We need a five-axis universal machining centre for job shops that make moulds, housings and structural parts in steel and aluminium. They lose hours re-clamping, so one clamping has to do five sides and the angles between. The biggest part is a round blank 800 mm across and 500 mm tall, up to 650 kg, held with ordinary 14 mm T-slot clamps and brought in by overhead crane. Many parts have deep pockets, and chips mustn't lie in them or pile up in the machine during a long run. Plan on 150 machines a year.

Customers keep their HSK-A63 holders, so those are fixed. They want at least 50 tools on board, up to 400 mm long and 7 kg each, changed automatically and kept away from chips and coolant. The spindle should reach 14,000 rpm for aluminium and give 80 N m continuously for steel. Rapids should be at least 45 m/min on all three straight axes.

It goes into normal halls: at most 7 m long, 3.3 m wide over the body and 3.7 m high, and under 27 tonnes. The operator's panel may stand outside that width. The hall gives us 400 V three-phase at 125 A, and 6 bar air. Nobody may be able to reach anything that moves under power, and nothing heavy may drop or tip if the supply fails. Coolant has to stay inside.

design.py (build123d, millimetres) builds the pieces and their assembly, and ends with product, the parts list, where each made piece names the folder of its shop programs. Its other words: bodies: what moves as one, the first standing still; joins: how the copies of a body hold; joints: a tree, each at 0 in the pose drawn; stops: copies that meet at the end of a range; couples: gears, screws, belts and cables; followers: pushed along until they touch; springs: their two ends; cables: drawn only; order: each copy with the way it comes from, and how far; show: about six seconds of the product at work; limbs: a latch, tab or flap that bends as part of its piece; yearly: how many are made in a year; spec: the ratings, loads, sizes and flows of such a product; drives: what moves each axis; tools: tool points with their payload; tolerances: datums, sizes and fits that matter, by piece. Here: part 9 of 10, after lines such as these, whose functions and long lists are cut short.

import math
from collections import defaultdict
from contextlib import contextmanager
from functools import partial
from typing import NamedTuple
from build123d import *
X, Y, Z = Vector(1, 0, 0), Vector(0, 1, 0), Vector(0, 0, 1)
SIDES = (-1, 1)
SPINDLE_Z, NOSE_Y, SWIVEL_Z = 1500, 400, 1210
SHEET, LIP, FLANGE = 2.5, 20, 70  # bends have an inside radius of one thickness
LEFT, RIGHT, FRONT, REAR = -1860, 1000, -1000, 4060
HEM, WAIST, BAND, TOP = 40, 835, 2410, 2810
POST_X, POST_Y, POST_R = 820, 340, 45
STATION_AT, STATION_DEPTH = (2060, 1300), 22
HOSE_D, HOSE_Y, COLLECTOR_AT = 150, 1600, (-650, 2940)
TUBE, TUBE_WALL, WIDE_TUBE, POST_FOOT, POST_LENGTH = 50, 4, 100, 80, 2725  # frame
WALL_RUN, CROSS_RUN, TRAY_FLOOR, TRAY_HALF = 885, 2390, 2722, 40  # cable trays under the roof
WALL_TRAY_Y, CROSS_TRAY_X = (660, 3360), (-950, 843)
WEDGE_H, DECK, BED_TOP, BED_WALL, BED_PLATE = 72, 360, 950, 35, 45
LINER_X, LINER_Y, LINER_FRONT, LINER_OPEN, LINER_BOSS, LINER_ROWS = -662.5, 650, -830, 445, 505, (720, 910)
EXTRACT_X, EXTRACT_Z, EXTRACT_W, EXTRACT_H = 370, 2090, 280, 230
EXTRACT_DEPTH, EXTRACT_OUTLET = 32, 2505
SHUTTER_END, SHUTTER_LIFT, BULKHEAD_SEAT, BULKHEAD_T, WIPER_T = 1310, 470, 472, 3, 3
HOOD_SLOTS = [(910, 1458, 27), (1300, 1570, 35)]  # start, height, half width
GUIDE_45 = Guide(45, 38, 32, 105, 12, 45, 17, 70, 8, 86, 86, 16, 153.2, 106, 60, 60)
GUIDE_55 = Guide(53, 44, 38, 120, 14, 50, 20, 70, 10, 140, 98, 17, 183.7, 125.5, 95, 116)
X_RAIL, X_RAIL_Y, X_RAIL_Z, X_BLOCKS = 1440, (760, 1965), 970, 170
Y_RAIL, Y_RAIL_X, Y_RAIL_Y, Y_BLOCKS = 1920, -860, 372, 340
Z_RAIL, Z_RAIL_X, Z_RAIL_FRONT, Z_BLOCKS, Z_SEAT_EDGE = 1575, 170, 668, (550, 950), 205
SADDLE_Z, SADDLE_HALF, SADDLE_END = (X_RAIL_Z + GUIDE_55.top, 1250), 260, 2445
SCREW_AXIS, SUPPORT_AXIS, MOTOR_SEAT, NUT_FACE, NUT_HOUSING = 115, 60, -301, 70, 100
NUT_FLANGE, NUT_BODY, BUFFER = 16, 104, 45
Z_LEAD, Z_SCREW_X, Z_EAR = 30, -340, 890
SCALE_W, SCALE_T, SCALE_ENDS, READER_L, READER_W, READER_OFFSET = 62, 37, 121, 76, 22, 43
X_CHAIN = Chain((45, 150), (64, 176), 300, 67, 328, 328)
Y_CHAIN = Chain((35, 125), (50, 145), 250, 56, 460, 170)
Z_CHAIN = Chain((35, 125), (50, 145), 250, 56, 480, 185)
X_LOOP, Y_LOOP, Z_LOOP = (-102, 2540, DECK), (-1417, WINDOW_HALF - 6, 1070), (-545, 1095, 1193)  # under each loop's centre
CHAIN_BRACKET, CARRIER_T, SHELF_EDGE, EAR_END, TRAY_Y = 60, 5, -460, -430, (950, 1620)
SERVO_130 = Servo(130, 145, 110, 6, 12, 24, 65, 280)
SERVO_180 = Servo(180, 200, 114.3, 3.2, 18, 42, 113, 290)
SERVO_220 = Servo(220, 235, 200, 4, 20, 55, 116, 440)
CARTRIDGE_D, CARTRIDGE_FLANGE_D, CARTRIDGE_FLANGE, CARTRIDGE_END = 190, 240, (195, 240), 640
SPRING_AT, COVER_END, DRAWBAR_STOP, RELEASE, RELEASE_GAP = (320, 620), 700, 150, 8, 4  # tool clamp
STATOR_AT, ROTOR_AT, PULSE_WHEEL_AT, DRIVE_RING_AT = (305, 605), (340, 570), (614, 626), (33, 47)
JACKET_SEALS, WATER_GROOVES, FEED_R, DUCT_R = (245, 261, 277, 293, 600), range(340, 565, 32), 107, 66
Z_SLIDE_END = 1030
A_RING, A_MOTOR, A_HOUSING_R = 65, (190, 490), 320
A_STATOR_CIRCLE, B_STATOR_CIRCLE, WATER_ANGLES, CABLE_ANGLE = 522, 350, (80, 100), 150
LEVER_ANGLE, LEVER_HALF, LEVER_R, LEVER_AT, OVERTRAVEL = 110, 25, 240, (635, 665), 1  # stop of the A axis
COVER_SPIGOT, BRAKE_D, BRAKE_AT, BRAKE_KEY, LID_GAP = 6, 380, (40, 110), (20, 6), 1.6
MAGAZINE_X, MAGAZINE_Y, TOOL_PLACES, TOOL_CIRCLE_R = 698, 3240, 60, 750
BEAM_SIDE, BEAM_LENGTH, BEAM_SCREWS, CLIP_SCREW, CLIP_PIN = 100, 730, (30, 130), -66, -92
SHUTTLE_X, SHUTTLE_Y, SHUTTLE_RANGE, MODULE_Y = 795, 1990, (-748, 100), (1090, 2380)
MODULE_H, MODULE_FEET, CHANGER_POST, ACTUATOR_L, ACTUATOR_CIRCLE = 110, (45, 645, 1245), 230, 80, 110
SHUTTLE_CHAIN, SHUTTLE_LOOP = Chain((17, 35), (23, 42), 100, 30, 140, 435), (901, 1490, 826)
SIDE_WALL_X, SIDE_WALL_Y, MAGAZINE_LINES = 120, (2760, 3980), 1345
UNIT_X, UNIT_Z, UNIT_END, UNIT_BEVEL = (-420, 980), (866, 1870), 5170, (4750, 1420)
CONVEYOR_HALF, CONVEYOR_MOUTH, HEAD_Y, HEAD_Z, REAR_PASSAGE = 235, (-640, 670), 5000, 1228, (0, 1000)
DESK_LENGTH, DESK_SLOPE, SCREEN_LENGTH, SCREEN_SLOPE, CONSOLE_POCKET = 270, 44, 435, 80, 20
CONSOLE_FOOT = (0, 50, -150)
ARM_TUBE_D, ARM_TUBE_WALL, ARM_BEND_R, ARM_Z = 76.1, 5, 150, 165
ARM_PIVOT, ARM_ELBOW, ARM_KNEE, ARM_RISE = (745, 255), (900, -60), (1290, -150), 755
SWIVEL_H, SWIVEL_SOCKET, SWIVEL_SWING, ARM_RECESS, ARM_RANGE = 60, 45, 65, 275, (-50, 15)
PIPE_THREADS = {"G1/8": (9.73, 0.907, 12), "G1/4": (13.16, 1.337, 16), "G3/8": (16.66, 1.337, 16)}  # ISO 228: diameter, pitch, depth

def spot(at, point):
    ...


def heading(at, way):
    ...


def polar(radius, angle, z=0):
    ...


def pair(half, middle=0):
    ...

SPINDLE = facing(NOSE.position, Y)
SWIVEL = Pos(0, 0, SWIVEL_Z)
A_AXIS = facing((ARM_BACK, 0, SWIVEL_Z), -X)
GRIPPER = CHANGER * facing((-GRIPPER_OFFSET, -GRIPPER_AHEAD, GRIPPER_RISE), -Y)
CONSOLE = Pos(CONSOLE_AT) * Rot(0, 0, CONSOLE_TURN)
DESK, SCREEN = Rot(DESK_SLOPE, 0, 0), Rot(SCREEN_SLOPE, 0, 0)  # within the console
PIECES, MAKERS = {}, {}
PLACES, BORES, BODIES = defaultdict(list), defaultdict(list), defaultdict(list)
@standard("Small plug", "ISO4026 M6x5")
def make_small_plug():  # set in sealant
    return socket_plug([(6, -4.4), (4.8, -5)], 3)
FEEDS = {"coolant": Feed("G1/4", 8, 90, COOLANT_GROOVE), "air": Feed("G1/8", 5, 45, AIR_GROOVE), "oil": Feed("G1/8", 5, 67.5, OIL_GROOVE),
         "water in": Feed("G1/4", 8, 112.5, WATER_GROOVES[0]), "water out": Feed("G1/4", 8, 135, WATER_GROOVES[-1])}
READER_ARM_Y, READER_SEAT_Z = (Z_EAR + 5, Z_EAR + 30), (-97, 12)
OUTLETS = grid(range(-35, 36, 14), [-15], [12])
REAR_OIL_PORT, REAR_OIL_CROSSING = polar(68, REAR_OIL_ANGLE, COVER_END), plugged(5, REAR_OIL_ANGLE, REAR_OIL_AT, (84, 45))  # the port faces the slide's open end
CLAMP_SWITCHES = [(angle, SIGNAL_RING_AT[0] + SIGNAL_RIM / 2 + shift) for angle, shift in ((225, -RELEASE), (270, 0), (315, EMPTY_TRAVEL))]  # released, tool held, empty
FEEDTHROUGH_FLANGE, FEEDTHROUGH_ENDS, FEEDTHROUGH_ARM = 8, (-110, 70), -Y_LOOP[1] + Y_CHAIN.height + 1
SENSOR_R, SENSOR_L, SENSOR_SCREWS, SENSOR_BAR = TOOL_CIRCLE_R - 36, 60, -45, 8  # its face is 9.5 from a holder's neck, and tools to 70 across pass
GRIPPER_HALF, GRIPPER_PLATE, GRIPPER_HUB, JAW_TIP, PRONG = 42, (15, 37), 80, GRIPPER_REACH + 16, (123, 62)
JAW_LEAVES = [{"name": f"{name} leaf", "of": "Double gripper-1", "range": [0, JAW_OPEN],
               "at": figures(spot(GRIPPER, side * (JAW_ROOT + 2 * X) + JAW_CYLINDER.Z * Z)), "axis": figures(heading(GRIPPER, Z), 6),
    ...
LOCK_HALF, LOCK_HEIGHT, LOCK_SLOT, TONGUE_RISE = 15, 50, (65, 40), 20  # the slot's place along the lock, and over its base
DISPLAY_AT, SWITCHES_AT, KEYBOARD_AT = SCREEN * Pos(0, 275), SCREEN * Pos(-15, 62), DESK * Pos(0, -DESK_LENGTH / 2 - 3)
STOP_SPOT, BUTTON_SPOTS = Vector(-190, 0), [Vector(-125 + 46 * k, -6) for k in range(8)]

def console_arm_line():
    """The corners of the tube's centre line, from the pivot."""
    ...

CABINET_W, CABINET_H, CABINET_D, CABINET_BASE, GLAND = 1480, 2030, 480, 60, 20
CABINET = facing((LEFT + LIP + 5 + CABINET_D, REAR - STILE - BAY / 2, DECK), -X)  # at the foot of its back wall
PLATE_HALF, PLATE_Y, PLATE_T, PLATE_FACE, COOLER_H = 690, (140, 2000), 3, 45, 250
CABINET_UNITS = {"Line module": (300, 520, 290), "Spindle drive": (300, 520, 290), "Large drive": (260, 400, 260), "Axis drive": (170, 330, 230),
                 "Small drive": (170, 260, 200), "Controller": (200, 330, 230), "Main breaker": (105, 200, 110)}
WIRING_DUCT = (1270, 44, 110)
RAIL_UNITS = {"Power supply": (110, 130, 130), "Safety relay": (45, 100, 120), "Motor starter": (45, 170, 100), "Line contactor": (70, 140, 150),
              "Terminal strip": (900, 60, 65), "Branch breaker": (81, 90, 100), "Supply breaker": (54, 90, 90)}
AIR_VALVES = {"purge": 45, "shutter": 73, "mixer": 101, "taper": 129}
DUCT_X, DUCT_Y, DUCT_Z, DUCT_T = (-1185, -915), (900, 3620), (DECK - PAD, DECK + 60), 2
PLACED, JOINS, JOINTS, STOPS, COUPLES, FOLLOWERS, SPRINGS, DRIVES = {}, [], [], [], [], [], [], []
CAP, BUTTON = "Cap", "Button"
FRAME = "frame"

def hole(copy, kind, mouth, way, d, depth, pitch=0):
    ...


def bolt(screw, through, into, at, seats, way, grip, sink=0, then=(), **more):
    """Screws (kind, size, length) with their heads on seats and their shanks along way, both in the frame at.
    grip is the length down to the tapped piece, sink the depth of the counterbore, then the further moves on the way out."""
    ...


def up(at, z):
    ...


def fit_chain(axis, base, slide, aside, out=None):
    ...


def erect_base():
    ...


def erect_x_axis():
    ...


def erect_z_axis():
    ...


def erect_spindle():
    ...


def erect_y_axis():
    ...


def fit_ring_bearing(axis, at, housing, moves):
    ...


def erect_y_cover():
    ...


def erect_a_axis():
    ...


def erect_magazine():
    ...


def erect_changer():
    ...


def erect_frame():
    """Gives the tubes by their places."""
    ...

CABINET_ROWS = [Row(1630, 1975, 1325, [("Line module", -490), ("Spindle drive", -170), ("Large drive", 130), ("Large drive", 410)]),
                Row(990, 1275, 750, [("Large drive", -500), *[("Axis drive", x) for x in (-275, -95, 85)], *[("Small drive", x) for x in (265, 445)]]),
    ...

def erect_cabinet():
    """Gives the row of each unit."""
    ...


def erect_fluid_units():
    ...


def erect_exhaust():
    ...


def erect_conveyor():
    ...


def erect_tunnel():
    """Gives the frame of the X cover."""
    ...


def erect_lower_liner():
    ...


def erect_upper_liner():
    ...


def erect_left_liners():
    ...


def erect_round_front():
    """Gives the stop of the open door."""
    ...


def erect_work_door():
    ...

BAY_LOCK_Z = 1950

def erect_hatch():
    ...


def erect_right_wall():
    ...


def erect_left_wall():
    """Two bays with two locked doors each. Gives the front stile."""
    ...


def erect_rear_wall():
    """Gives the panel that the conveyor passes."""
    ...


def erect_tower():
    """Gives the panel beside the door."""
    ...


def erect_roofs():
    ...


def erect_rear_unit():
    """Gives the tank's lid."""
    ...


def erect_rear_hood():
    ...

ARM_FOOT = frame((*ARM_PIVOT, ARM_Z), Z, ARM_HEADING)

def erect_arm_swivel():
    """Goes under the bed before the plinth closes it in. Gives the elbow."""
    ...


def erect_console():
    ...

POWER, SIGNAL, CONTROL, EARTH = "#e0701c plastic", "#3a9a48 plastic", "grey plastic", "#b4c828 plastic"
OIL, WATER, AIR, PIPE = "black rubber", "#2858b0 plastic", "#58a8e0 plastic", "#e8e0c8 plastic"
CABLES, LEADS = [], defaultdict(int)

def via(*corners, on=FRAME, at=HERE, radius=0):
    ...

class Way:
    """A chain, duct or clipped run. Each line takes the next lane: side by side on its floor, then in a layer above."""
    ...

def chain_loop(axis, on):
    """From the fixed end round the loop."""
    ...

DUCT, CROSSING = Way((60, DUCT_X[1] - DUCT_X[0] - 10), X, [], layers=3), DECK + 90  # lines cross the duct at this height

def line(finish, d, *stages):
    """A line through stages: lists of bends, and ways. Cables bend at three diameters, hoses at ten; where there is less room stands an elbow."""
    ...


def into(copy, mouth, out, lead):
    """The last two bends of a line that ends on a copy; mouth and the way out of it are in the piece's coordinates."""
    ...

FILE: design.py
def into_port(copy, size, index, lead):
    port = [bore for bore in BORES[PLACED[copy].piece] if bore.d == PIPE_THREADS.get(size, [size])[0]][index]
    return into(copy, Vector(port.at) + Vector(port.along) * port.depth * (not port.pitch), -Vector(port.along), lead)


def reaching(start, axes, ending):
    """Goes from start along each of these axes in turn, until it is level with the ending's first bend."""
    point, bends = list(start), []
    for axis in " " + axes:
        if axis in "xyz":
            point["xyz".index(axis)] = tuple(ending[0].at)["xyz".index(axis)]
        bends += via(point, on=ending[0].body)
    return bends[1:] + ending


def pierce(copy, mouth, way, d, depth):
    hole(copy, "clear", Vector(mouth) - way, way, d, depth + 2)


def unit_size(copy):
    """Width and height of a cabinet unit's case, and how far its terminals stand from the plate."""
    piece = PLACED[copy].piece
    width, height, depth = RAIL_UNITS.get(piece) or Vector(CABINET_UNITS[piece]) - 40 * Y
    return width, height, min(depth - 25, 80)


def cable(source, finish, d, *stages, rising=False):
    """From under a unit of the cabinet, through the plate and a gland, and down or up the cabinet's back."""
    (width, height, depth), row, at = unit_size(source), UNIT_ROWS[source], PLACED[source].at
    across, level = 20 + 28 * LEADS[source] - width / 2, row.under - row.middle
    behind = -PLATE_FACE - (200 if rising else 165 - 22 * CABINET_ROWS.index(row))
    LEADS[source] += 1
    pierce("Mounting plate-1", spot(at, (across, level, 0)), X, d + 8, PLATE_T)
    hole("Cabinet-1", "drilled", spot(at, (across, level, -PLATE_FACE - GLAND)), -X, d, GLAND + 3)
    foot = (ROOF_RUN if rising else CROSSING) - at.position.Z
    line(finish, d, via((across, -height / 2, depth), (across, level, depth), (across, level, behind), (across, foot, behind), at=at), *stages)


def wire(finish, d, *units):
    """Links units of the cabinet, each to the next, over their tops; from row to row it goes by the plate's edge."""
    for ends in zip(units, units[1:]):
        halves, rows = [], [UNIT_ROWS[end] for end in ends]
        LEADS["edge"] += rows[0] != rows[1]
        for end, row in zip(ends, rows):
            (width, height, depth), middle = unit_size(end), spot(CABINET.inverse(), PLACED[end].at.position).X
            across = middle + (8 + 15 * LEADS[end, "top"]) * max(1, width // 100) - width / 2
            LEADS[end, "top"] += 1
            corners = [(across, row.middle + height / 2, depth), (across, row.over, depth), (650 + 9 * LEADS["edge"], row.over, depth)]
            halves.append(via(*corners[:2 + (rows[0] != rows[1])], at=up(CABINET, PLATE_FACE)))
            if row in CABINET_ROWS[:-1]:
                hole(f"Wiring duct-{CABINET_ROWS.index(row) + 1}", "clear", halves[-1][1].at - 6 * heading(CABINET, Z), -Z, 2 * d + 26, WIRING_DUCT[1])
        line(finish, d, halves[0], halves[1][::-1])


# ---------------------------------------------------------------- Cables and hoses: their courses

ROOF_RUN, DECK_RUN, TERMINALS = TOP - TUBE - 20, DECK + 30, "Terminal strip-1"
SLIDE_RUN, SLOT_RUN = NOSE_Y + Z_SLIDE_END + 160, HOOD_SLOTS[1][1]  # the spindle's lines cross behind the slide, through the tunnel's slot
X_LOW, X_HIGH = pair(X_CHAIN.radius, DECK + X_CHAIN.height / 2)
Z_LOW, Z_HIGH = pair(Z_CHAIN.radius, Z_LOOP[2] + Z_CHAIN.height / 2)
Y_MOVING, Y_FIXED = pair(Y_CHAIN.radius, Y_LOOP[1] - Y_CHAIN.height / 2)

TO_SADDLE = Way((38, X_CHAIN.inside[1]), Y, via((-880, X_LOOP[1], CROSSING), (-780, X_LOOP[1], CROSSING), (-540, X_LOOP[1], X_LOW)) + chain_loop("X", FRAME)
                + via((-660, X_LOOP[1], X_HIGH), (-660, 2250, X_HIGH), (-590, 2000, 1140), on="saddle"))
TO_Z_SLIDE = Way((28, Z_CHAIN.inside[1]), -X, via((Z_LOOP[0], 1780, Z_LOW), on="saddle") + chain_loop("Z", "saddle")
                 + via((Z_LOOP[0], SLIDE_RUN, Z_HIGH), (-420, SLIDE_RUN, Z_HIGH), (-300, SLIDE_RUN, SLOT_RUN), (-220, SLIDE_RUN, SLOT_RUN), on="z slide"))
SHUTTLE_LOW, SHUTTLE_HIGH = pair(SHUTTLE_CHAIN.radius, SHUTTLE_LOOP[2] + SHUTTLE_CHAIN.height / 2)
TO_CHANGER = Way(SHUTTLE_CHAIN.inside, Y, via((-850, 2680, CROSSING), (-700, 2680, DECK + 5), (840, 2680, DECK + 5), (840, 2480, DECK + 5), (840, 2480, SHUTTLE_LOW - 200),
                                              (SHUTTLE_LOOP[0], 2480, SHUTTLE_LOW - 100), (SHUTTLE_LOOP[0], 2480, SHUTTLE_LOW)) + chain_loop("Shuttle", FRAME)
                 + via((SHUTTLE_LOOP[0], SHUTTLE_Y, SHUTTLE_HIGH), (SHUTTLE_LOOP[0], SHUTTLE_Y, 1250), on="shuttle"))
TO_Y_SLIDE = Way((28, Y_CHAIN.inside[1]), Y, via((-1290, 800, 600), (-1655, 800, 600), (-1655, Y_FIXED, 600), (-1655, Y_FIXED, 1750), (Y_LOOP[0], Y_FIXED, 1750))
                 + chain_loop("Y", FRAME) + via((Y_LOOP[0], Y_MOVING, 1420), on="y slide"))
TO_TABLE = Way((16, 36), Y, via((-1520, 0, 1500), (-1520, 0, SWIVEL_Z), (-1400, 0, SWIVEL_Z), on="y slide")  # torsion cables, laid slack at the middle of the swivel
               + via((-680, 0, SWIVEL_Z), (-400, 0, 860), (-255, 0, 740), on="arm"))
TO_ROOF = Way((26, 50), X, via((-1050, 2650, ROOF_RUN), (-1050, CROSS_RUN, ROOF_RUN), (WALL_RUN, CROSS_RUN, ROOF_RUN), (WALL_RUN, WALL_TRAY_Y[0], ROOF_RUN)))
TO_REAR = Way((26, 90), Y, via((-880, 3850, CROSSING), (-780, 3850, CROSSING), (-600, 3850, DECK_RUN), (REAR_PASSAGE[0] - 30, 3850, DECK_RUN),
                               (REAR_PASSAGE[0] - 30, 3850, REAR_PASSAGE[1]), (REAR_PASSAGE[0] - 30, REAR + 60, REAR_PASSAGE[1])))


def over_deck(y, x):
    """From the duct across the deck."""
    return via((-850, y, CROSSING), (-700, y, DECK_RUN - 20), (x, y, DECK_RUN - 20))


def servo_plugs(motor, servo, lead):
    """Power and brake, and the encoder."""
    return [(finish, d, into(motor, (x, 0.65 * servo.square, 52 - servo.length), Y, lead)) for finish, d, x in zip((POWER, SIGNAL), (16, 8), pair(18))]


def reader_lead(reader, side, lead):
    return into(reader, (side * READER_L / 2, -READER_OFFSET, SCALE_T / 2), side * X, lead)


def to_a_stator(size, index):
    """A line comes down between the end cover and the stop lever, from above the lever's sweep."""
    corner, end = into_port("A stator-1", size, index, 105)
    return via((-1380, corner.at.Y / 2, SWIVEL_Z + 320), (corner.at.X, corner.at.Y, SWIVEL_Z + 320), on="y slide") + [corner, end]


def through_a_axis(finish, d, passage, before, after):
    """A hose to the rotary distributor's stem, and one from its barrel on through the arm."""
    line(finish, d, *before, into_port("Feedthrough stem-1", "G1/4", passage, 130))
    leaving = into_port("Feedthrough barrel-1", "G1/4", passage, 540)[::-1]
    _, y, z = leaving[0].at - SWIVEL.position
    line(finish, d, leaving, via((-400 + z / 3, y / 2, 860), on="arm"), *after)


def wire_cabinet():
    starters = [copy for copy in UNIT_ROWS if copy.startswith("Motor starter")]
    mains = Vector(-1000, REAR, CROSSING)
    pierce("Back panel-1", mains, -Y, 32, SHEET)
    cable("Main breaker-1", OIL, 32, via((mains.X, PLACED["Main breaker-1"].at.position.Y + 32.5, CROSSING), mains))
    wire(POWER, 20, "Main breaker-1", "Line contactor-1", "Line module-1")
    wire(POWER, 14, "Line module-1", *[copy for copy in UNIT_ROWS if "drive" in copy])  # the DC link, with 24 V and the drives' bus
    wire(POWER, 20, "Main breaker-1", "Branch breaker-1")
    wire(POWER, 14, "Branch breaker-1", *starters[::-1], "Supply breaker-1")
    wire(POWER, 8, "Supply breaker-1", "Power supply-1")
    wire(CONTROL, 12, "Power supply-1", "Safety relay-1", "Controller-1", TERMINALS)
    wire(CONTROL, 6, "Safety relay-1", "Line contactor-1")
    wire(SIGNAL, 7, "Controller-1", "Line module-1")
    for starter in starters:
        x, y, z = spot(PLACED[starter].at, (0, -RAIL_UNITS["Motor starter"][1] / 2, 40))
        line(POWER, 10, via((x, y, z), (x, y, PLACED[TERMINALS].at.position.Z + RAIL_UNITS["Terminal strip"][1] / 2)))
    cable(TERMINALS, EARTH, 9, via((sum(DUCT_X) / 2, DUCT_Y[1] - 20, CROSSING), (sum(DUCT_X) / 2, DUCT_Y[1] - 20, DUCT_Z[0] + 6.5)))


def wire_axes():
    for finish, d, plug in servo_plugs("Feed motor-1", SERVO_180, 60):
        cable("Axis drive-1", finish, d, DUCT, reaching((-1165, 0, 640), "yz", plug))
    for finish, d, plug in servo_plugs("Feed motor-2", SERVO_180, 70):
        cable("Axis drive-2", finish, d, TO_SADDLE, via((-500, 1960, 1300), on="saddle"), reaching((-480 - d, 2300, 0), "zy", plug))
    for k, over in enumerate((-885, None), 1):
        for finish, d, plug in servo_plugs(f"Lift motor-{k}", SERVO_220, 110):
            riser = via((-1040 - 2 * d, 830 + 25 * k, 640), (-1040 - 2 * d, 830 + 25 * k, 2555 if over else plug[0].at.Z))
            cable(f"Large drive-{k}", finish, d, DUCT, riser, via((over - 2 * d + 20, 855, 2555), (over - 2 * d + 20, 0, 2555)) if over else [], plug)
    cable("Axis drive-1", SIGNAL, 6, TO_SADDLE, via((-285, 1800, 1080), (-285, 870, 1080), (-285, 870, 1021), (170, 870, 1021), on="saddle"),
          reader_lead("Short scale reader-1", -1, 40))
    reader, drop = reader_lead("Short scale reader-2", -1, 30), Vector(-445, 1330, 1305)  # it crosses the scale ahead of the nut, clear of the feed bracket
    *lane, behind = TO_Z_SLIDE.lane(6)[:-3]
    cable("Axis drive-2", SIGNAL, 6, TO_SADDLE, lane, via((behind.at.X, drop.Y, behind.at.Z), (drop.X, drop.Y, behind.at.Z), drop, on="z slide"), reaching(drop, "yx", reader))
    cable("Large drive-1", SIGNAL, 6, DUCT, TO_Y_SLIDE, via((-1200, 150, 1540), (-830, 290, 1540), (-803, 310, 1400), (-803, 433, 1400), on="y slide"),
          reader_lead("Long scale reader-1", -1, 70))
    cable("Large drive-3", POWER, 18, DUCT, TO_Y_SLIDE, to_a_stator(20, 0))
    cable("Large drive-3", SIGNAL, 6, DUCT, TO_Y_SLIDE, via((-1380, 0, SWIVEL_Z + 300), on="y slide"), into("A encoder-1", polar(175, 90, 12), Y, 125))
    cable("Axis drive-3", POWER, 14, DUCT, TO_Y_SLIDE, TO_TABLE, into_port("B stator-1", 20, 0, 80))
    cable("Axis drive-3", SIGNAL, 6, DUCT, TO_Y_SLIDE, TO_TABLE, into("B encoder-1", (-128, 0, 12), -X, 40))


def along_slide(x, z, ending):
    """Into the Z slide's bore, so far from the spindle's axis."""
    return via((x, SLIDE_RUN, SPINDLE_Z + z), (x, ending[0].at.Y + 70, SPINDLE_Z + z), on="z slide") + ending


def wire_spindle():
    chains, passage = (TO_SADDLE, TO_Z_SLIDE), via((0, 69, COVER_END), (0, 69, CARTRIDGE_END - 15), on="z slide", at=SPINDLE)
    cable("Spindle drive-1", POWER, 20, *chains, along_slide(0, 72, into("Spindle stator-1", (0, 69, STATOR_AT[1] - STATOR_AT[0]), Z, 80)))
    cable("Spindle drive-1", SIGNAL, 4, *chains, along_slide(-16, 72, passage + into("Pulse reader-1", (60, 20, -8), Y, 15)))
    for k, (angle, _) in enumerate(CLAMP_SWITCHES, 1):
        lane = polar(84, angle)
        cable(TERMINALS, CONTROL, 4, *chains, along_slide(-lane.X, lane.Y, into(f"Clamp switch-{k}", 28 * Z, Z, 16)))
    cable(TERMINALS, CONTROL, 5, TO_SADDLE, to_shutter(0, 300))


def to_shutter(lane, height):
    x, ending = -SCREW_AXIS + Z_SCREW_X + lane / 2, into("Shutter cylinder-1", (-25, lane, height), -X, 70)
    return via((x, 1900, 1262), (x, 1120, 1262), (x, 945 + lane, 1262), (x - 10, 945 + lane, 1330), on="saddle") + reaching((x - 10, 945 + lane, 0), "z", ending)


def wire_magazine():
    for finish, d, plug in servo_plugs("Magazine motor-1", SERVO_130, 70):
        cable("Small drive-1", finish, d - 2, DUCT, over_deck(plug[0].at.Y, -125), reaching((-125, plug[0].at.Y, 0), "z", plug))
    sensor, leaving = into("Cutter sensor-1", (-15, 0, -54), -Z, 50), into_port("Sensor beam-1", 36, 0, 5 - BEAM_SIDE / 2)[0].at
    y = MAGAZINE_Y + 42
    cable(TERMINALS, CONTROL, 5, DUCT, over_deck(y, -125), via((-125, y, MAGAZINE_LINES), (260, y, MAGAZINE_LINES), leaving - 100 * X, leaving), sensor)
    sensor, y, beside = into("Tool sensor-1", (-SENSOR_L, 0, 20), -X, 60), MAGAZINE_Y - 42, MAGAZINE_Y - 162
    cable(TERMINALS, CONTROL, 5, DUCT, over_deck(y, -125), via((-125, y, MAGAZINE_LINES), (200, y, MAGAZINE_LINES), (200, beside, 1180)),
          reaching((200, beside, 0), "zx", sensor))
    motor = into("Shuttle module-1", (0, MODULE_Y[1] - MODULE_Y[0] + 180, 0), -Z, 300)
    cable("Small drive-1", POWER, 12, over_deck(2720, SHUTTLE_X), via((SHUTTLE_X, 2720, 500)), motor)
    cable("Small drive-2", POWER, 10, TO_CHANGER, into("Changer actuator-1", (0, 64, -40), Y, 40))
    cable("Small drive-2", POWER, 10, TO_CHANGER, over_swivel(SPINDLE_Z), into("Changer actuator-2", (64, 0, -40), X, 70))


def over_swivel(z):
    """Up beside the changer's post, and over its axis onto the bracket."""
    return via((SHUTTLE_LOOP[0], SHUTTLE_Y, z), on="shuttle") + via((SHUTTLE_X, SHUTTLE_Y, z), on="changer swivel")


def along_wall(finish, d, y, *stages):
    """Through the trays under the roof as far as y, and down."""
    *lane, end = TO_ROOF.lane(d)
    cable(TERMINALS, finish, d, lane, via((end.at.X, y, end.at.Z), (end.at.X, y, TRAY_FLOOR - 25)), *stages, rising=True)


def wire_guards():
    for k in (2, 3, 4):
        lock = into(f"Guard lock-{k}", (-LOCK_HALF, -45, 25), -X, 60)
        along_wall(CONTROL, 6, lock[0].at.Y, lock)
    for k in (6, 7):
        lock = into(f"Guard lock-{k}", (0, -95, 25), -Y, ROOF_RUN - BAY_LOCK_Z - LOCK_SLOT[0] - 95)
        cable(TERMINALS, CONTROL, 6, reaching((-1200 + 8 * k, 0, ROOF_RUN), "y", lock), rising=True)
    y, z = CROSS_RUN - 90, STATION_AT[1]
    along_wall(CONTROL, 6, y, via((WALL_RUN, y, z), (RIGHT - 40, y, z)), into("Control station-1", (0, 0, 0), -Z, 40))
    hatch, door = into("Guard lock-1", (LOCK_HALF, -45, 25), X, 40), into("Guard lock-5", (0, -45, 0), -Z, 40)
    along_wall(CONTROL, 6, hatch[0].at.Y, hatch)
    along_wall(CONTROL, 6, door[0].at.Y, door)
    lamp = into("Signal lamp-1", (0, 0, 0), -Z, RIGHT - WALL_RUN)
    along_wall(CONTROL, 5, lamp[0].at.Y, lamp)
    for sheet, (before, end) in (("Side liner-1", door), ("Corner post-1", door), ("Corner post-1", lamp)):
        pierce(sheet, end.at, (before.at - end.at).normalized(), 10, 2 * SHEET)
    lamp = into("Work lamp-1", (0, 0, 0), -Z, 22)
    pierce("Corner liner-1", lamp[1].at, -X, 10, SHEET)
    cable(TERMINALS, CONTROL, 6, DUCT, via((-1035, 855, 640)), reaching((-1035, 855, 0), "zx", lamp))
    strips = [[into(f"Light strip-{k}", (x, 0, 0), -Z, 25) for x in (-60, -40)] for k in range(1, 5)]
    cable(TERMINALS, CONTROL, 5, DUCT, via((-1290, 880, 600), (-1760, 880, 600), (-1760, FRONT + 25, 600), (-1760, FRONT + 25, 1000)), strips[0][0])
    for (_, leaving), (entering, _) in zip(strips, strips[1:]):
        line(CONTROL, 5, leaving[::-1], entering)
    for _, end in sum(strips, [])[:-1]:
        pierce("Tower face-1", end.at, Y, 8, SHEET)


def wire_console():
    """One cable goes down the corner post, through the bed and the arm."""
    low, pivot = (WALL_RUN, 500, DECK + 90), Vector(*ARM_PIVOT, DECK)
    pierce("Side liner-1", (POST_X, *low[1:]), -X, 16, SHEET)
    hole(BED, "drilled", pivot, -Z, 30, DECK - ARM_RECESS + 1)
    room = via((0, CONSOLE_FOOT[1], -70), on="console", at=CONSOLE)
    channel = partial(via, on="console", at=CONSOLE * up(SCREEN, -CONSOLE_POCKET - 4.5))
    along_wall(CONTROL, 13, low[1], via(low, (pivot.X, *low[1:]), (*ARM_PIVOT, low[2])), via(ARM_FOOT.position, on="console arm"),
               via(*console_arm_line()[1:-1], on="console arm", at=Pos(ARM_FOOT.position), radius=ARM_BEND_R), room,
               into("Keyboard-1", (0, 80, -CONSOLE_POCKET), -Z, 20))
    keyboard = into("Keyboard-1", (0, 100, -CONSOLE_POCKET), -Z, 8)[::-1]
    line(SIGNAL, 6, keyboard, channel((0, -45, 0), (0, 190, 0), (0, 190, 4.5)))
    for place, rise in [(STOP_SPOT + 11 * X, 0), *[(button + side * 4 * X, 7.5) for button in BUTTON_SPOTS for side in SIDES]]:
        x, y, _ = spot(SCREEN.inverse() * SWITCHES_AT, place)
        line(CONTROL, 3, keyboard, channel((0, -45, 0), (0, y - 8, 0), (x, y, 0), *[(x, y, rise)] * bool(rise)))
    for k, side in enumerate(SIDES, 1):
        line(SIGNAL, 4, keyboard, channel((0, -45, 0), (0, 62, 0)), into(f"Data socket-{k}", (0, -11 * side, -CONSOLE_POCKET - 4.5), -side * Y, 9))


def wire_units():
    for copy, mouth, out, d in (("Hydraulic unit-1", (-50, -130, 600), -X, 10), ("Hydraulic unit-1", (-180, 110, 480), -X, 8), ("Chiller-1", (250, 200, 400), X, 12)):
        ending = into(copy, mouth, out, 60)
        cable(TERMINALS, CONTROL, d, DUCT, reaching((-1140, ending[0].at.Y, 0), "z", ending[1:]))
    for copy, x in (("Air unit-1", AIR_VALVES["taper"]), ("Oil pump-1", 130)):
        ending = into(copy, (x, 35, 35), Y, 40)
        cable(TERMINALS, CONTROL, 7, reaching((-1165, 0, ROOF_RUN), "yz", ending), rising=True)
    collector = into("Mist collector-1", (0, -150, 0), -Z, TOP + SHEET - ROOF_RUN)
    pierce("Fan roof sheet-1", collector[1].at, -Z, 16, SHEET)
    cable(TERMINALS, CONTROL, 10, collector, rising=True)
    for copy, d, *course in (("Lift pump-1", 10, into("Lift pump-1", (-25, -78, 410), Z, 550)), ("Conveyor motor-1", 10, into("Conveyor motor-1", (-CONVEYOR_HALF - 70, -110, 250), -Y, 200)),
                             ("Coolant filter-1", 5, via((150, 4450, 1030), (925, 4450, 1030), (925, 5120, 1030)), into("Coolant filter-1", (0, 90, 140), Y, 60)),
                             ("Control station-2", 6, via((UNIT_X[0] + 80, 4200, 1000), (UNIT_X[0] + 80, UNIT_END - 40, 1000)), into("Control station-2", (0, 0, 0), -Z, 40)),
                             ("Level switch-1", 5, via((150, 4460, 1020), (800, 4460, 1020)), into("Level switch-1", 45 * Z, Z, 90)),
                             ("Pressure pump-1", 12, into("Pressure pump-1", (40, 85, 375), X, 150)), ("Flushing pump-1", 10, into("Flushing pump-1", (40, 85, 185), X, 150))):
        cable(TERMINALS, CONTROL, d, DUCT, TO_REAR, *course)


def from_wall_unit(copy, x, depth):
    """Down from an outlet of the air unit or the oil pump."""
    outlet = spot(PLACED[copy].at, (x, -35, depth))
    return via(outlet, outlet - 90 * Z, outlet + (230, 0, -90), (outlet.X + 230, outlet.Y, CROSSING))


def pipe_fluids():
    chains, feeds = (TO_SADDLE, TO_Z_SLIDE), {name: via(*[polar(FEED_R, feed.angle, z) for z in (SLIDE_RUN - NOSE_Y, Z_SLIDE_END)], on="z slide", at=SPINDLE) for name, feed in FEEDS.items()}
    valves = [into("Hydraulic unit-1", (-180, y, 420), -X, 180)[::-1] for y in range(25, 200, 34)]
    for k, (valve, x) in enumerate(zip(valves, (82, -82))):
        line(OIL, 10, valve, DUCT, *chains, along_slide(x, 0, into_port("Release cylinder-1", "G1/4", k, 27)))
    line(OIL, 10, valves[2], DUCT, TO_Y_SLIDE, via((-1380, 80, SWIVEL_Z + 295), on="y slide"), into_port("A brake-1", "G1/4", 0, 130))
    through_a_axis(OIL, 10, 0, (valves[3], DUCT, TO_Y_SLIDE), [into_port("B end cover-1", "G1/4", 0, 50)])

    for k, (valve, side) in enumerate(zip(valves[4:], (1, -1)), 1):  # through the gripper's hollow actuator
        behind, ahead = -ACTUATOR_L - 75, GRIPPER_PLATE[1] + 45
        shaft = via((150, 4 * side, behind), (0, 4 * side, behind), (0, 4 * side, -40), on="changer swivel", at=GRIPPER)
        arm = via((0, 4 * side, ahead), (60 * side, 90 * side, ahead), on="gripper", at=GRIPPER)
        line(OIL, 5, valve, DUCT, TO_CHANGER, via((SHUTTLE_LOOP[0] + 12 * side, SHUTTLE_Y, SPINDLE_Z + 25), on="shuttle"), over_swivel(SPINDLE_Z + 25 + 4 * side)[1:], shaft, arm,
             into(f"Jaw cylinder-{k}", 10 * Z, Z, 18))
    taps = [into("Chiller-1", (250, y, 400), X, 130)[::-1] for y in range(-200, 101, 60)]
    for tap, name in zip(taps[2:], ("water in", "water out")):
        line(WATER, 12, tap, DUCT, *chains, feeds[name])
    a_ports, b_ports = [to_a_stator("G1/4", k) for k in range(2)], [into_port("B stator-1", "G1/4", k, 70) for k in range(2)]
    line(WATER, 12, taps[0], DUCT, TO_Y_SLIDE, a_ports[0])  # the two ring motors lie in series
    through_a_axis(WATER, 12, 2, [a_ports[1][::-1]], (via((-190, -80, 705), (-100, -205, 705), on="arm"), b_ports[0]))
    through_a_axis(WATER, 12, 1, (taps[1], DUCT, TO_Y_SLIDE), (via((-175, -60, 700), (-110, -140, 700), on="arm"), b_ports[1]))
    for tap, across in zip(taps[4:], (650, 590)):
        line(WATER, 12, tap, reaching(tuple(tap[1].at), "zy", into("Cabinet-1", (across, CABINET_H + COOLER_H / 2, 40), -Z, 200)))

    line(AIR, 12, via((-1120, REAR, 2500)), reaching((-1120, 0, 2500), "yx", into("Air unit-1", (-150, 0, 42), -X, 90)))
    pierce("Back panel-1", (-1120, REAR, 2500), -Y, 12, SHEET)
    line(AIR, 6, from_wall_unit("Air unit-1", AIR_VALVES["purge"], 35), *chains, feeds["air"])
    through_a_axis(AIR, 6, 3, (from_wall_unit("Air unit-1", AIR_VALVES["purge"], 50), DUCT, TO_Y_SLIDE), [into("B encoder-1", polar(128, 195, 12), polar(1, 195), 60)])  # purges the arm
    for lane, height in ((-8, 20), (8, SHUTTER_LIFT + 145)):
        line(AIR, 6, from_wall_unit("Air unit-1", AIR_VALVES["shutter"], 35 + lane), TO_SADDLE, to_shutter(lane, height))
    line(AIR, 6, into("Air unit-1", (AIR_VALVES["mixer"], -35, 35), -Y, 120)[::-1], into("Oil pump-1", (100, 35, 35), Y, 120))
    line(PIPE, 6, from_wall_unit("Oil pump-1", 100, 50), *chains, feeds["oil"])
    line(PIPE, 4, from_wall_unit("Oil pump-1", 125, 50), *chains, along_slide(-REAR_OIL_PORT.X, REAR_OIL_PORT.Y, into("Oil fitting-1", 4 * Z, Z, 60)))

    tank = via((REAR_PASSAGE[0] + 50, REAR + 240, REAR_PASSAGE[1]), (REAR_PASSAGE[0] + 50, 3720, REAR_PASSAGE[1]), (REAR_PASSAGE[0] + 50, 3720, CROSSING), (-940, 3720, CROSSING))
    tank, ports = Way((20, 58), X, tank), [into("Coolant filter-1", (52, y, 140), X, 150) for y in (8, 32)]
    line(OIL, 14, into("Pressure pump-1", (60, 0, 45), X, 110)[::-1], via((280, 5120, 920), (450, 5120, 722)), ports[1])
    line(OIL, 14, ports[0][::-1], via((620, 5060, 1000), (620, 4460, 1000), (200, 4460, 1000)), tank, DUCT, *chains, into_port("Union body-1", "G3/8", 0, 270))
    outlets = [into("Flushing pump-1", (60, y, 45), X, 150)[::-1] for y in pair(10)]
    line(OIL, 19, outlets[0], tank, DUCT, *chains, feeds["coolant"])
    line(OIL, 19, outlets[1], tank, DUCT, via((-918, 870, 470), (-918, 675, 470), (-918, 625, 470), (-735, 625, 470)), into("Flushing nozzle-1", -20 * Z, -Z, 55))
    line(OIL, 32, into("Lift pump-1", (60, -50, 290), Z, 1050)[::-1], into("Return filter-1", 6 * Z, Z, 500))

    taper = into_port("Union body-1", "G1/8", 0, 40)
    line(AIR, 8, from_wall_unit("Air unit-1", AIR_VALVES["taper"], 35), *chains, along_slide(taper[0].at.X, taper[0].at.Z - SPINDLE_Z, taper))


def pipe_lubrication():
    """A main to each distributor, and a pipe from it to each carriage and nut."""
    inlets = [into(f"Oil distributor-{k}", (0, 15, 12), Y, 30) for k in (1, 2, 3)]
    line(PIPE, 6, from_wall_unit("Oil pump-1", 25, 50), TO_SADDLE, inlets[0])
    line(PIPE, 6, from_wall_unit("Oil pump-1", 50, 50), TO_SADDLE, TO_Z_SLIDE, via((-160, SLIDE_RUN - 80, SLOT_RUN), on="z slide"), inlets[1])
    line(PIPE, 6, from_wall_unit("Oil pump-1", 75, 50), DUCT, TO_Y_SLIDE, via((-1200, -190, 1500), (-860, -190, 1500), (-860, -190, 1655), on="y slide"), inlets[2])

    cap, wall, low = GUIDE_55.length / 2, -SADDLE_HALF - 17, SADDLE_Z[0] - 15
    x_pipes = [[(wall - 15, y, low + 45), (wall - 15, y, low), (-X_BLOCKS - cap, y, low)] for y in X_RAIL_Y]
    x_pipes += [[(wall, y + side * 85, low + 35), (wall, y + side * 85, low), (50, y + side * 85, low), (50, y, low), (X_BLOCKS - cap, y, low)]
                for y, side in zip(X_RAIL_Y, (1, -1))]
    nut = spot(PLACED["X nut-1"].at, (55, 0, -NUT_FLANGE / 2))
    x_pipes.append([(wall, 1520, low + 35), (wall, 1520, low - 10), (nut.X, 1520, low - 10), (nut.X, nut.Y + 35, nut.Z), nut])

    cap, behind, low = GUIDE_45.length / 2, NOSE_Y + Z_SLIDE_END + 25, SADDLE_Z[1] + 53
    z_pipes = [[(-160, behind, 1420), (side * Z_RAIL_X, behind, 1400), (side * Z_RAIL_X, behind, low), (side * Z_RAIL_X, NOSE_Y + Z_BLOCKS[1] + cap, low)] for side in SIDES]
    z_pipes += [[(-160, behind + 8, 1410), (side * 117, behind + 8, 1390), (side * 117, behind + 8, low), (side * 117, 1060, low), (side * Z_RAIL_X, 1060, low),
                 (side * Z_RAIL_X, NOSE_Y + Z_BLOCKS[0] + cap, low)] for side in SIDES]
    nut, past, slot = spot(PLACED["Z nut-1"].at, (-55, 0, -NUT_FLANGE / 2)), NOSE_Y + READER_ARM_Y[1] + 6, HOOD_SLOTS[0][1]
    z_pipes.append([(-200, past, slot), (nut.X - 25, past, slot), nut - 25 * X, nut])

    cap, x, y_pipes = GUIDE_55.length / 2, Y_RAIL_X + 58, []
    for side, copy in zip(SIDES, ("Y nut-1", "Y nut-2")):
        nut = spot(PLACED[copy].at, (-side * 55, 0, -NUT_FLANGE / 2))
        ends = [[(x, side * Y_RAIL_Y, SWIVEL_Z + way * (Y_BLOCKS - cap))] for way in (1, -1)] + [[(x, side * 390, 1000), (x, side * 485, 1000), nut - side * 30 * Y, nut]]
        y_pipes += [[(x - 70, side * 80, 1570 - 6 * k), (x - 70, side * (295 - 6 * k), 1570 - 6 * k), (x, side * (295 - 6 * k), 1430 - 6 * k), (x, end[0][1], 1430 - 6 * k), *end] for k, end in enumerate(ends)]

    for k, pipes in enumerate((x_pipes, z_pipes, y_pipes), 1):
        for outlet, corners in zip(OUTLETS, sorted(pipes, key=lambda corners: -corners[0][1])):
            start = into(f"Oil distributor-{k}", outlet, -Y, 25)[::-1]
            line(PIPE, 4, start, via(*corners, on=start[0].body))


# ---------------------------------------------------------------- Erection: the order

BED, COLUMN = erect_base()
SADDLE = erect_x_axis()
Z_SLIDE = erect_z_axis()
LOWER_LINER = erect_lower_liner()
X_GUIDES = erect_tunnel()
Y_SLIDE = erect_y_axis()
A_RACE = fit_ring_bearing("A", up(A_AXIS, A_RING), Y_SLIDE, "arm")
erect_y_cover()
erect_spindle()
erect_magazine()
erect_changer()
erect_fluid_units()
erect_conveyor()
ELBOW = erect_arm_swivel()
DOOR_STOP = erect_round_front()
A_COVER = erect_a_axis()
fit_chain("Y", COLUMN, A_COVER, -400 * Y)
hole("Y chain carrier-1", "clear", spot(A_AXIS, (A_STATOR_CIRCLE / 2, 0, A_MOTOR[1] + BRAKE_AT[0])), -X, 22, CARRIER_T + 0.5)  # for the head of a stator screw
bolt((BUTTON, 8, 16), ["Y chain carrier-1"], "Feedthrough stem-1", up(A_AXIS, LEVER_AT[1]), [(FEEDTHROUGH_ARM + CARRIER_T, 0, 5)], -X, CARRIER_T)
TUBES = erect_frame()
erect_exhaust()
UNIT_ROWS = erect_cabinet()
UPPER_LINER = erect_upper_liner()
erect_left_liners()
erect_hatch()
erect_right_wall()
erect_work_door()
FRONT_STILE = erect_left_wall()
REAR_PANEL = erect_rear_wall()
TOWER_PANEL = erect_tower()
erect_roofs()
TANK_LID = erect_rear_unit()
erect_rear_hood()
erect_console()
wire_cabinet()
wire_axes()
wire_spindle()
wire_magazine()
wire_guards()
wire_console()
wire_units()
pipe_fluids()
pipe_lubrication()


def copies(piece):
    shape = MAKERS[piece]()
    return [place * shape for place in PLACES[piece]]


if __name__ == "__main__":
    assembly = Compound(children=[
        *copies("Small plug"),  # Small plug
        *copies("Large plug"),  # Large plug
        *copies("Levelling wedge"),  # Levelling wedge
        *copies("Bed"),  # Bed
        *copies("Column"),  # Column
        *copies("Column dowel"),  # Column dowel
        *copies("X rail"),  # X rail
        *copies("X carriage"),  # X carriage
        *copies("Y rail"),  # Y rail
        *copies("Y carriage"),  # Y carriage
        *copies("Z rail"),  # Z rail
        *copies("Rail strip"),  # Rail strip
        *copies("Z carriage"),  # Z carriage
        *copies("X screw"),  # X screw
        *copies("X nut"),  # X nut
        *copies("Y screw"),  # Y screw
        *copies("Y nut"),  # Y nut
        *copies("Z screw"),  # Z screw
        *copies("Z nut"),  # Z nut
        *copies("End buffer"),  # End buffer
        *copies("Long buffer"),  # Long buffer
        *copies("Fixed support"),  # Fixed support
        *copies("Fixed support ring"),  # Fixed support ring
        *copies("Lift support"),  # Lift support
        *copies("Lift support ring"),  # Lift support ring
        *copies("Free support"),  # Free support
        *copies("Free support bearing"),  # Free support bearing
        *copies("Screw lock nut"),  # Screw lock nut
        *copies("Feed coupling"),  # Feed coupling
        *copies("Lift coupling"),  # Lift coupling
        *copies("Feed motor"),  # Feed motor
        *copies("Feed motor shaft"),  # Feed motor shaft
        *copies("Lift motor"),  # Lift motor
        *copies("Lift motor shaft"),  # Lift motor shaft
        *copies("Feed bracket"),  # Feed bracket
        *copies("Lift bracket"),  # Lift bracket
        *copies("Nut housing"),  # Nut housing
        *copies("Saddle"),  # Saddle
        *copies("Sealing cap"),  # Sealing cap
        *copies("Z slide"),  # Z slide
        *copies("Y slide"),  # Y slide
        *copies("Short scale"),  # Short scale
        *copies("Short scale reader"),  # Short scale reader
        *copies("Long scale"),  # Long scale
        *copies("Long scale reader"),  # Long scale reader
        *copies("Reader bracket"),  # Reader bracket
        *copies("Reader arm"),  # Reader arm
        *copies("X chain"),  # X chain
        *copies("Y chain"),  # Y chain
        *copies("Z chain"),  # Z chain
        *copies("X chain carrier"),  # X chain carrier
        *copies("Y chain carrier"),  # Y chain carrier
        *copies("Z chain carrier"),  # Z chain carrier
        *copies("Chain tray"),  # Chain tray
        *copies("Oil distributor"),  # Oil distributor
        *copies("Spindle shaft"),  # Spindle shaft

        *copies("Drive ring"),  # Drive ring
        *copies("Spindle housing"),  # Spindle housing
        *copies("Nose ring"),  # Nose ring
        *copies("Nose gasket"),  # Nose gasket
        *copies("Spindle collar"),  # Spindle collar
        *copies("Front bearing inner"),  # Front bearing inner
        *copies("Front bearing outer"),  # Front bearing outer
        *copies("Rear bearing inner"),  # Rear bearing inner
        *copies("Rear bearing outer"),  # Rear bearing outer
        *copies("Inner spacer"),  # Inner spacer
        *copies("Outer spacer"),  # Outer spacer
        *copies("Jacket O-ring"),  # Jacket O-ring
        *copies("Front lock nut"),  # Front lock nut
        *copies("Rear lock nut"),  # Rear lock nut
        *copies("Spindle stator"),  # Spindle stator
        *copies("Spindle rotor"),  # Spindle rotor
        *copies("Pulse wheel"),  # Pulse wheel
        *copies("Pulse reader"),  # Pulse reader
        *copies("Spindle end cover"),  # Spindle end cover
        *copies("Oil fitting"),  # Oil fitting
        *copies("Drawbar"),  # Drawbar
        *copies("Drawbar head"),  # Drawbar head
        *copies("Signal ring"),  # Signal ring
        *copies("Switch housing"),  # Switch housing
        *copies("Clamp switch"),  # Clamp switch
        *copies("Union body"),  # Union body
        *copies("Union rotor"),  # Union rotor
        *copies("Drawbar spring"),  # Drawbar spring
        *copies("Clamping segment"),  # Clamping segment
        *copies("Segment cage"),  # Segment cage
        *copies("Draw cone"),  # Draw cone
        *copies("Release cylinder"),  # Release cylinder
        *copies("Release piston"),  # Release piston
        *copies("Mill arbor"),  # Mill arbor
        *copies("Insert mill"),  # Insert mill
        *copies("Stored tool"),  # Stored tool
        *copies("Swivel arm"),  # Swivel arm
        *copies("Core plug"),  # Core plug
        *copies("Table seal"),  # Table seal
        *copies("Swivel seal"),  # Swivel seal
        *copies("Hub seal"),  # Hub seal
        *copies("Arm end plate"),  # Arm end plate
        *copies("Bowl cover"),  # Bowl cover
        *copies("End plate gasket"),  # End plate gasket
        *copies("Bowl gasket"),  # Bowl gasket
        *copies("Table"),  # Table
        *copies("A bearing inner"),  # A bearing inner
        *copies("A bearing outer"),  # A bearing outer
        *copies("B bearing inner"),  # B bearing inner
        *copies("B bearing outer"),  # B bearing outer
        *copies("A stator"),  # A stator
        *copies("A rotor"),  # A rotor
        *copies("B stator"),  # B stator
        *copies("B rotor"),  # B rotor
        *copies("A shaft"),  # A shaft
        *copies("B shaft"),  # B shaft
        *copies("A end cover"),  # A end cover
        *copies("Stop lever"),  # Stop lever
        *copies("Absorber body"),  # Absorber body
        *copies("Absorber rod"),  # Absorber rod
        *copies("Absorber nut"),  # Absorber nut
        *copies("B end cover"),  # B end cover
        *copies("B clamp O-ring"),  # B clamp O-ring
        *copies("A brake"),  # A brake
        *copies("A brake hub"),  # A brake hub
        *copies("B clamp sleeve"),  # B clamp sleeve
        *copies("A encoder"),  # A encoder
        *copies("A encoder drum"),  # A encoder drum
        *copies("B encoder"),  # B encoder
        *copies("B encoder drum"),  # B encoder drum
        *copies("Feedthrough barrel"),  # Feedthrough barrel
        *copies("Feedthrough stem"),  # Feedthrough stem
        *copies("Seal ring"),  # Seal ring
        *copies("Seal carrier"),  # Seal carrier
        *copies("Magazine stand"),  # Magazine stand
        *copies("Hub bearing inner"),  # Hub bearing inner
        *copies("Hub bearing outer"),  # Hub bearing outer
        *copies("Magazine hub"),  # Magazine hub
        *copies("Magazine disc"),  # Magazine disc
        *copies("Backing ring"),  # Backing ring
        *copies("Tool clip"),  # Tool clip
        *copies("Spread clip"),  # Spread clip
        *copies("Magazine gearbox"),  # Magazine gearbox
        *copies("Gearbox output"),  # Gearbox output
        *copies("Gearbox input"),  # Gearbox input
        *copies("Magazine motor"),  # Magazine motor
        *copies("Magazine motor shaft"),  # Magazine motor shaft
        *copies("Sensor beam"),  # Sensor beam
        *copies("Beam cap"),  # Beam cap
        *copies("Sensor shield"),  # Sensor shield
        *copies("Tool sensor"),  # Tool sensor
        *copies("Sensor bar"),  # Sensor bar
        *copies("Cutter sensor"),  # Cutter sensor
        *copies("Index pointer"),  # Index pointer
        *copies("Cable bracket"),  # Cable bracket
        *copies("Partition"),  # Partition
        *copies("Magazine wall"),  # Magazine wall
        *copies("Shuttle module"),  # Shuttle module
        *copies("Shuttle carriage"),  # Shuttle carriage
        *copies("Shuttle chain"),  # Shuttle chain
        *copies("Changer post"),  # Changer post
        *copies("Changer actuator"),  # Changer actuator
        *copies("Actuator flange"),  # Actuator flange
        *copies("Changer bracket"),  # Changer bracket
        *copies("Double gripper"),  # Double gripper
        *copies("Jaw cylinder"),  # Jaw cylinder
        *copies("Jaw plunger"),  # Jaw plunger
        *copies("Tunnel plate"),  # Tunnel plate
        *copies("Tunnel surround"),  # Tunnel surround
        *copies("Cover strip"),  # Cover strip
        *copies("Tunnel hood"),  # Tunnel hood
        *copies("Tunnel side"),  # Tunnel side
        *copies("Slot lips"),  # Slot lips
        *copies("Slot cover case"),  # Slot cover case
        *copies("Slot cover spring"),  # Slot cover spring
        *copies("Tunnel bulkhead"),  # Tunnel bulkhead
        *copies("Rail wiper"),  # Rail wiper
        *copies("Shutter cylinder"),  # Shutter cylinder
        *copies("Shutter slider"),  # Shutter slider
        *copies("Shutter"),  # Shutter
        *copies("X cover frame"),  # X cover frame
        *copies("X cover long leaf"),  # X cover long leaf
        *copies("X cover middle leaf"),  # X cover middle leaf
        *copies("X cover short leaf"),  # X cover short leaf
        *copies("X cover head"),  # X cover head
        *copies("Y cover frame"),  # Y cover frame
        *copies("Y cover long leaf"),  # Y cover long leaf
        *copies("Y cover middle leaf"),  # Y cover middle leaf
        *copies("Y cover short leaf"),  # Y cover short leaf
        *copies("Y cover head"),  # Y cover head
        *copies("Upper liner"),  # Upper liner
        *copies("Lower liner"),  # Lower liner
        *copies("Drip rail"),  # Drip rail
        *copies("Extraction hood"),  # Extraction hood
        *copies("Extraction frame"),  # Extraction frame
        *copies("Front liner"),  # Front liner
        *copies("Lap seal"),  # Lap seal
        *copies("Corner liner"),  # Corner liner
        *copies("Corner shield"),  # Corner shield
        *copies("Liner stiffener"),  # Liner stiffener
        *copies("Side liner"),  # Side liner
        *copies("Work lamp"),  # Work lamp
        *copies("Flushing nozzle"),  # Flushing nozzle
        *copies("Left chute"),  # Left chute
        *copies("Right chute"),  # Right chute
        *copies("Plinth"),  # Plinth
        *copies("Slot pan"),  # Slot pan
        *copies("Plinth rib"),  # Plinth rib
        *copies("Apron"),  # Apron
        *copies("Apron rib"),  # Apron rib
        *copies("Apron ledge"),  # Apron ledge
        *copies("Door track"),  # Door track
        *copies("Track leg"),  # Track leg
        *copies("Splash wall"),  # Splash wall
        *copies("Deck seal"),  # Deck seal
        *copies("Door stop"),  # Door stop
        *copies("Door shell"),  # Door shell
        *copies("Window frame"),  # Window frame
        *copies("Door pane"),  # Door pane
        *copies("Pane bar"),  # Pane bar
        *copies("Pane clamp"),  # Pane clamp
        *copies("Lower door hoop"),  # Lower door hoop
        *copies("Upper door hoop"),  # Upper door hoop
        *copies("Door stile"),  # Door stile
        *copies("Door roof"),  # Door roof
        *copies("Door hub"),  # Door hub
        *copies("Door bush"),  # Door bush
        *copies("Door washer"),  # Door washer
        *copies("Door pin"),  # Door pin
        *copies("Pivot bracket"),  # Pivot bracket
        *copies("Door roller"),  # Door roller
        *copies("Door grip"),  # Door grip
        *copies("Right sill"),  # Right sill
        *copies("Right head rail"),  # Right head rail
        *copies("Left sill"),  # Left sill
        *copies("Left head rail"),  # Left head rail
        *copies("Cross beam"),  # Cross beam
        *copies("Wall beam"),  # Wall beam
        *copies("Tower beam"),  # Tower beam
        *copies("Door rail"),  # Door rail
        *copies("End post"),  # End post
        *copies("Seam post"),  # Seam post
        *copies("Right post"),  # Right post
        *copies("Left post"),  # Left post
        *copies("Bay post"),  # Bay post
        *copies("Tower face"),  # Tower face
        *copies("Tower shell"),  # Tower shell
        *copies("Tower rib"),  # Tower rib
        *copies("Tower sill"),  # Tower sill
        *copies("Tower skirt"),  # Tower skirt
        *copies("Tower panel"),  # Tower panel
        *copies("Tower gusset"),  # Tower gusset
        *copies("Light strip"),  # Light strip
        *copies("Fascia"),  # Fascia
        *copies("Tower roof"),  # Tower roof
        *copies("Front roof"),  # Front roof
        *copies("Duct roof sheet"),  # Duct roof sheet
        *copies("Roof sheet"),  # Roof sheet
        *copies("Fan roof sheet"),  # Fan roof sheet
        *copies("Corner post"),  # Corner post
        *copies("Signal lamp"),  # Signal lamp
        *copies("Front low panel"),  # Front low panel
        *copies("Rear low panel"),  # Rear low panel
        *copies("Front band"),  # Front band
        *copies("Rear band"),  # Rear band
        *copies("Plain panel"),  # Plain panel
        *copies("Loading panel"),  # Loading panel
        *copies("Vent panel"),  # Vent panel
        *copies("Service door"),  # Service door
        *copies("Magazine door"),  # Magazine door
        *copies("Sight pane"),  # Sight pane
        *copies("Hatch"),  # Hatch
        *copies("Hatch guide"),  # Hatch guide
        *copies("Hinge leaf"),  # Hinge leaf
        *copies("Hinge wing"),  # Hinge wing
        *copies("Handle post"),  # Handle post
        *copies("Handle bar"),  # Handle bar
        *copies("Door lock"),  # Door lock
        *copies("Lock cam"),  # Lock cam
        *copies("Guard lock"),  # Guard lock
        *copies("Lock tongue"),  # Lock tongue
        *copies("Lock striker"),  # Lock striker
        *copies("Control station"),  # Control station
        *copies("Station stop"),  # Station stop
        *copies("Left stile"),  # Left stile
        *copies("Left skirt"),  # Left skirt
        *copies("Left band"),  # Left band
        *copies("Cabinet door"),  # Cabinet door
        *copies("Switch door"),  # Switch door
        *copies("Chiller door"),  # Chiller door
        *copies("Back panel"),  # Back panel
        *copies("Conveyor panel"),  # Conveyor panel
        *copies("Access cover"),  # Access cover
        *copies("Tank trough"),  # Tank trough
        *copies("Tank front"),  # Tank front
        *copies("Tank back"),  # Tank back
        *copies("Filter pad"),  # Filter pad
        *copies("Drain boss"),  # Drain boss
        *copies("Tank skid"),  # Tank skid
        *copies("Tank lid"),  # Tank lid
        *copies("Flushing pump"),  # Flushing pump
        *copies("Pressure pump"),  # Pressure pump
        *copies("Coolant filter"),  # Coolant filter
        *copies("Return filter"),  # Return filter
        *copies("Hood wrap"),  # Hood wrap
        *copies("Hood cheek"),  # Hood cheek
        *copies("Hatch cheek"),  # Hatch cheek
        *copies("Filter hatch"),  # Filter hatch
        *copies("Hood leg"),  # Hood leg
        *copies("Hood foot"),  # Hood foot
        *copies("Lifting pad"),  # Lifting pad
        *copies("Conveyor casing"),  # Conveyor casing
        *copies("Conveyor skirt"),  # Conveyor skirt
        *copies("Conveyor belt"),  # Conveyor belt
        *copies("Conveyor shaft"),  # Conveyor shaft
        *copies("Conveyor motor"),  # Conveyor motor
        *copies("Lift pump"),  # Lift pump
        *copies("Level switch"),  # Level switch
        *copies("Level eye"),  # Level eye
        *copies("Drain plug"),  # Drain plug
        *copies("Console housing"),  # Console housing
        *copies("Monitor"),  # Monitor
        *copies("Display"),  # Display
        *copies("Switch plate"),  # Switch plate
        *copies("Stop collar"),  # Stop collar
        *copies("Stop button"),  # Stop button
        *copies("Push button"),  # Push button
        *copies("Data socket"),  # Data socket
        *copies("Keyboard"),  # Keyboard
        *copies("Key field"),  # Key field
        *copies("Override knob"),  # Override knob
        *copies("Trackball"),  # Trackball
        *copies("Console arm"),  # Console arm
        *copies("Arm elbow"),  # Arm elbow
        *copies("Swivel base"),  # Swivel base
        *copies("Swivel socket"),  # Swivel socket
        *copies("Cabinet"),  # Cabinet
        *copies("Cabinet seal"),  # Cabinet seal
        *copies("Cabinet post"),  # Cabinet post
        *copies("Mounting plate"),  # Mounting plate
        *copies("Plate bearer"),  # Plate bearer
        *copies("Line module"),  # Line module
        *copies("Spindle drive"),  # Spindle drive
        *copies("Large drive"),  # Large drive
        *copies("Axis drive"),  # Axis drive
        *copies("Small drive"),  # Small drive
        *copies("Controller"),  # Controller
        *copies("Switch handle"),  # Switch handle
        *copies("Hat rail"),  # Hat rail
        *copies("Wiring duct"),  # Wiring duct
        *copies("Power supply"),  # Power supply
        *copies("Safety relay"),  # Safety relay
        *copies("Motor starter"),  # Motor starter
        *copies("Line contactor"),  # Line contactor
        *copies("Branch breaker"),  # Branch breaker
        *copies("Supply breaker"),  # Supply breaker
        *copies("Terminal strip"),  # Terminal strip
        *copies("Main breaker"),  # Main breaker
        *copies("Hydraulic unit"),  # Hydraulic unit
        *copies("Chiller"),  # Chiller
        *copies("Exhaust duct"),  # Exhaust duct
        *copies("Air unit"),  # Air unit
        *copies("Oil pump"),  # Oil pump
        *copies("Cable duct"),  # Cable duct
        *copies("Cross tray"),  # Cross tray
        *copies("Wall tray"),  # Wall tray
        *copies("Mist collector"),  # Mist collector
        *copies("Cap screw M30x110"),  # Cap screw M30x110
        *copies("Button screw M8x16"),  # Button screw M8x16
        *copies("Cap screw M14x50"),  # Cap screw M14x50
        *copies("Cap screw M10x35"),  # Cap screw M10x35
        *copies("Cap screw M16x120"),  # Cap screw M16x120
        *copies("Cap screw M12x40"),  # Cap screw M12x40
        *copies("Cap screw M16x50"),  # Cap screw M16x50
        *copies("Cap screw M6x35"),  # Cap screw M6x35
        *copies("Cap screw M12x55"),  # Cap screw M12x55
        *copies("Cap screw M8x20"),  # Cap screw M8x20
        *copies("Button screw M6x20"),  # Button screw M6x20
        *copies("Cap screw M12x45"),  # Cap screw M12x45
        *copies("Cap screw M10x55"),  # Cap screw M10x55
        *copies("Cap screw M8x35"),  # Cap screw M8x35
        *copies("Button screw M6x12"),  # Button screw M6x12
        *copies("Button screw M6x16"),  # Button screw M6x16
        *copies("Button screw M6x10"),  # Button screw M6x10
        *copies("Button screw M6x25"),  # Button screw M6x25
        *copies("Button screw M6x6"),  # Button screw M6x6
        *copies("Cap screw M6x16"),  # Cap screw M6x16
        *copies("Cap screw M4x25"),  # Cap screw M4x25
        *copies("Cap screw M5x25"),  # Cap screw M5x25
        *copies("Cap screw M8x30"),  # Cap screw M8x30
        *copies("Cap screw M10x45"),  # Cap screw M10x45
        *copies("Cap screw M16x60"),  # Cap screw M16x60
        *copies("Cap screw M8x50"),  # Cap screw M8x50
        *copies("Cap screw M5x16"),  # Cap screw M5x16
        *copies("Button screw M5x10"),  # Button screw M5x10
        *copies("Cap screw M10x25"),  # Cap screw M10x25
        *copies("Cap screw M6x50"),  # Cap screw M6x50
        *copies("Cap screw M12x110"),  # Cap screw M12x110
        *copies("Cap screw M12x60"),  # Cap screw M12x60
        *copies("Cap screw M12x30"),  # Cap screw M12x30
        *copies("Button screw M6x8"),  # Button screw M6x8
        *copies("Button screw M8x12"),  # Button screw M8x12
        *copies("Cap screw M10x16"),  # Cap screw M10x16
        *copies("Button screw M5x25"),  # Button screw M5x25
    ])

MIST_HOSE = [((EXTRACT_X, LINER_Y + SHEET + 140, EXTRACT_OUTLET), Y), ((EXTRACT_X, 1250, EXTRACT_OUTLET), Y), ((EXTRACT_X, HOSE_Y, TOP), Z),
             ((50, HOSE_Y + 250, TOP + 230), Y - 2 * X), ((COLLECTOR_AT[0], COLLECTOR_AT[1] - 460, TOP + SHEET + 200), Y)]

product = {
    "name": "Five-axis universal machining centre",
    "yearly": 150,

    "pieces": PIECES,
    "bodies": dict(BODIES),
    "joins": JOINS,
    "joints": JOINTS,
    "stops": STOPS,
    "couples": COUPLES,
    "followers": FOLLOWERS,
    "limbs": JAW_LEAVES,
    "springs": SPRINGS,
    "drives": DRIVES,
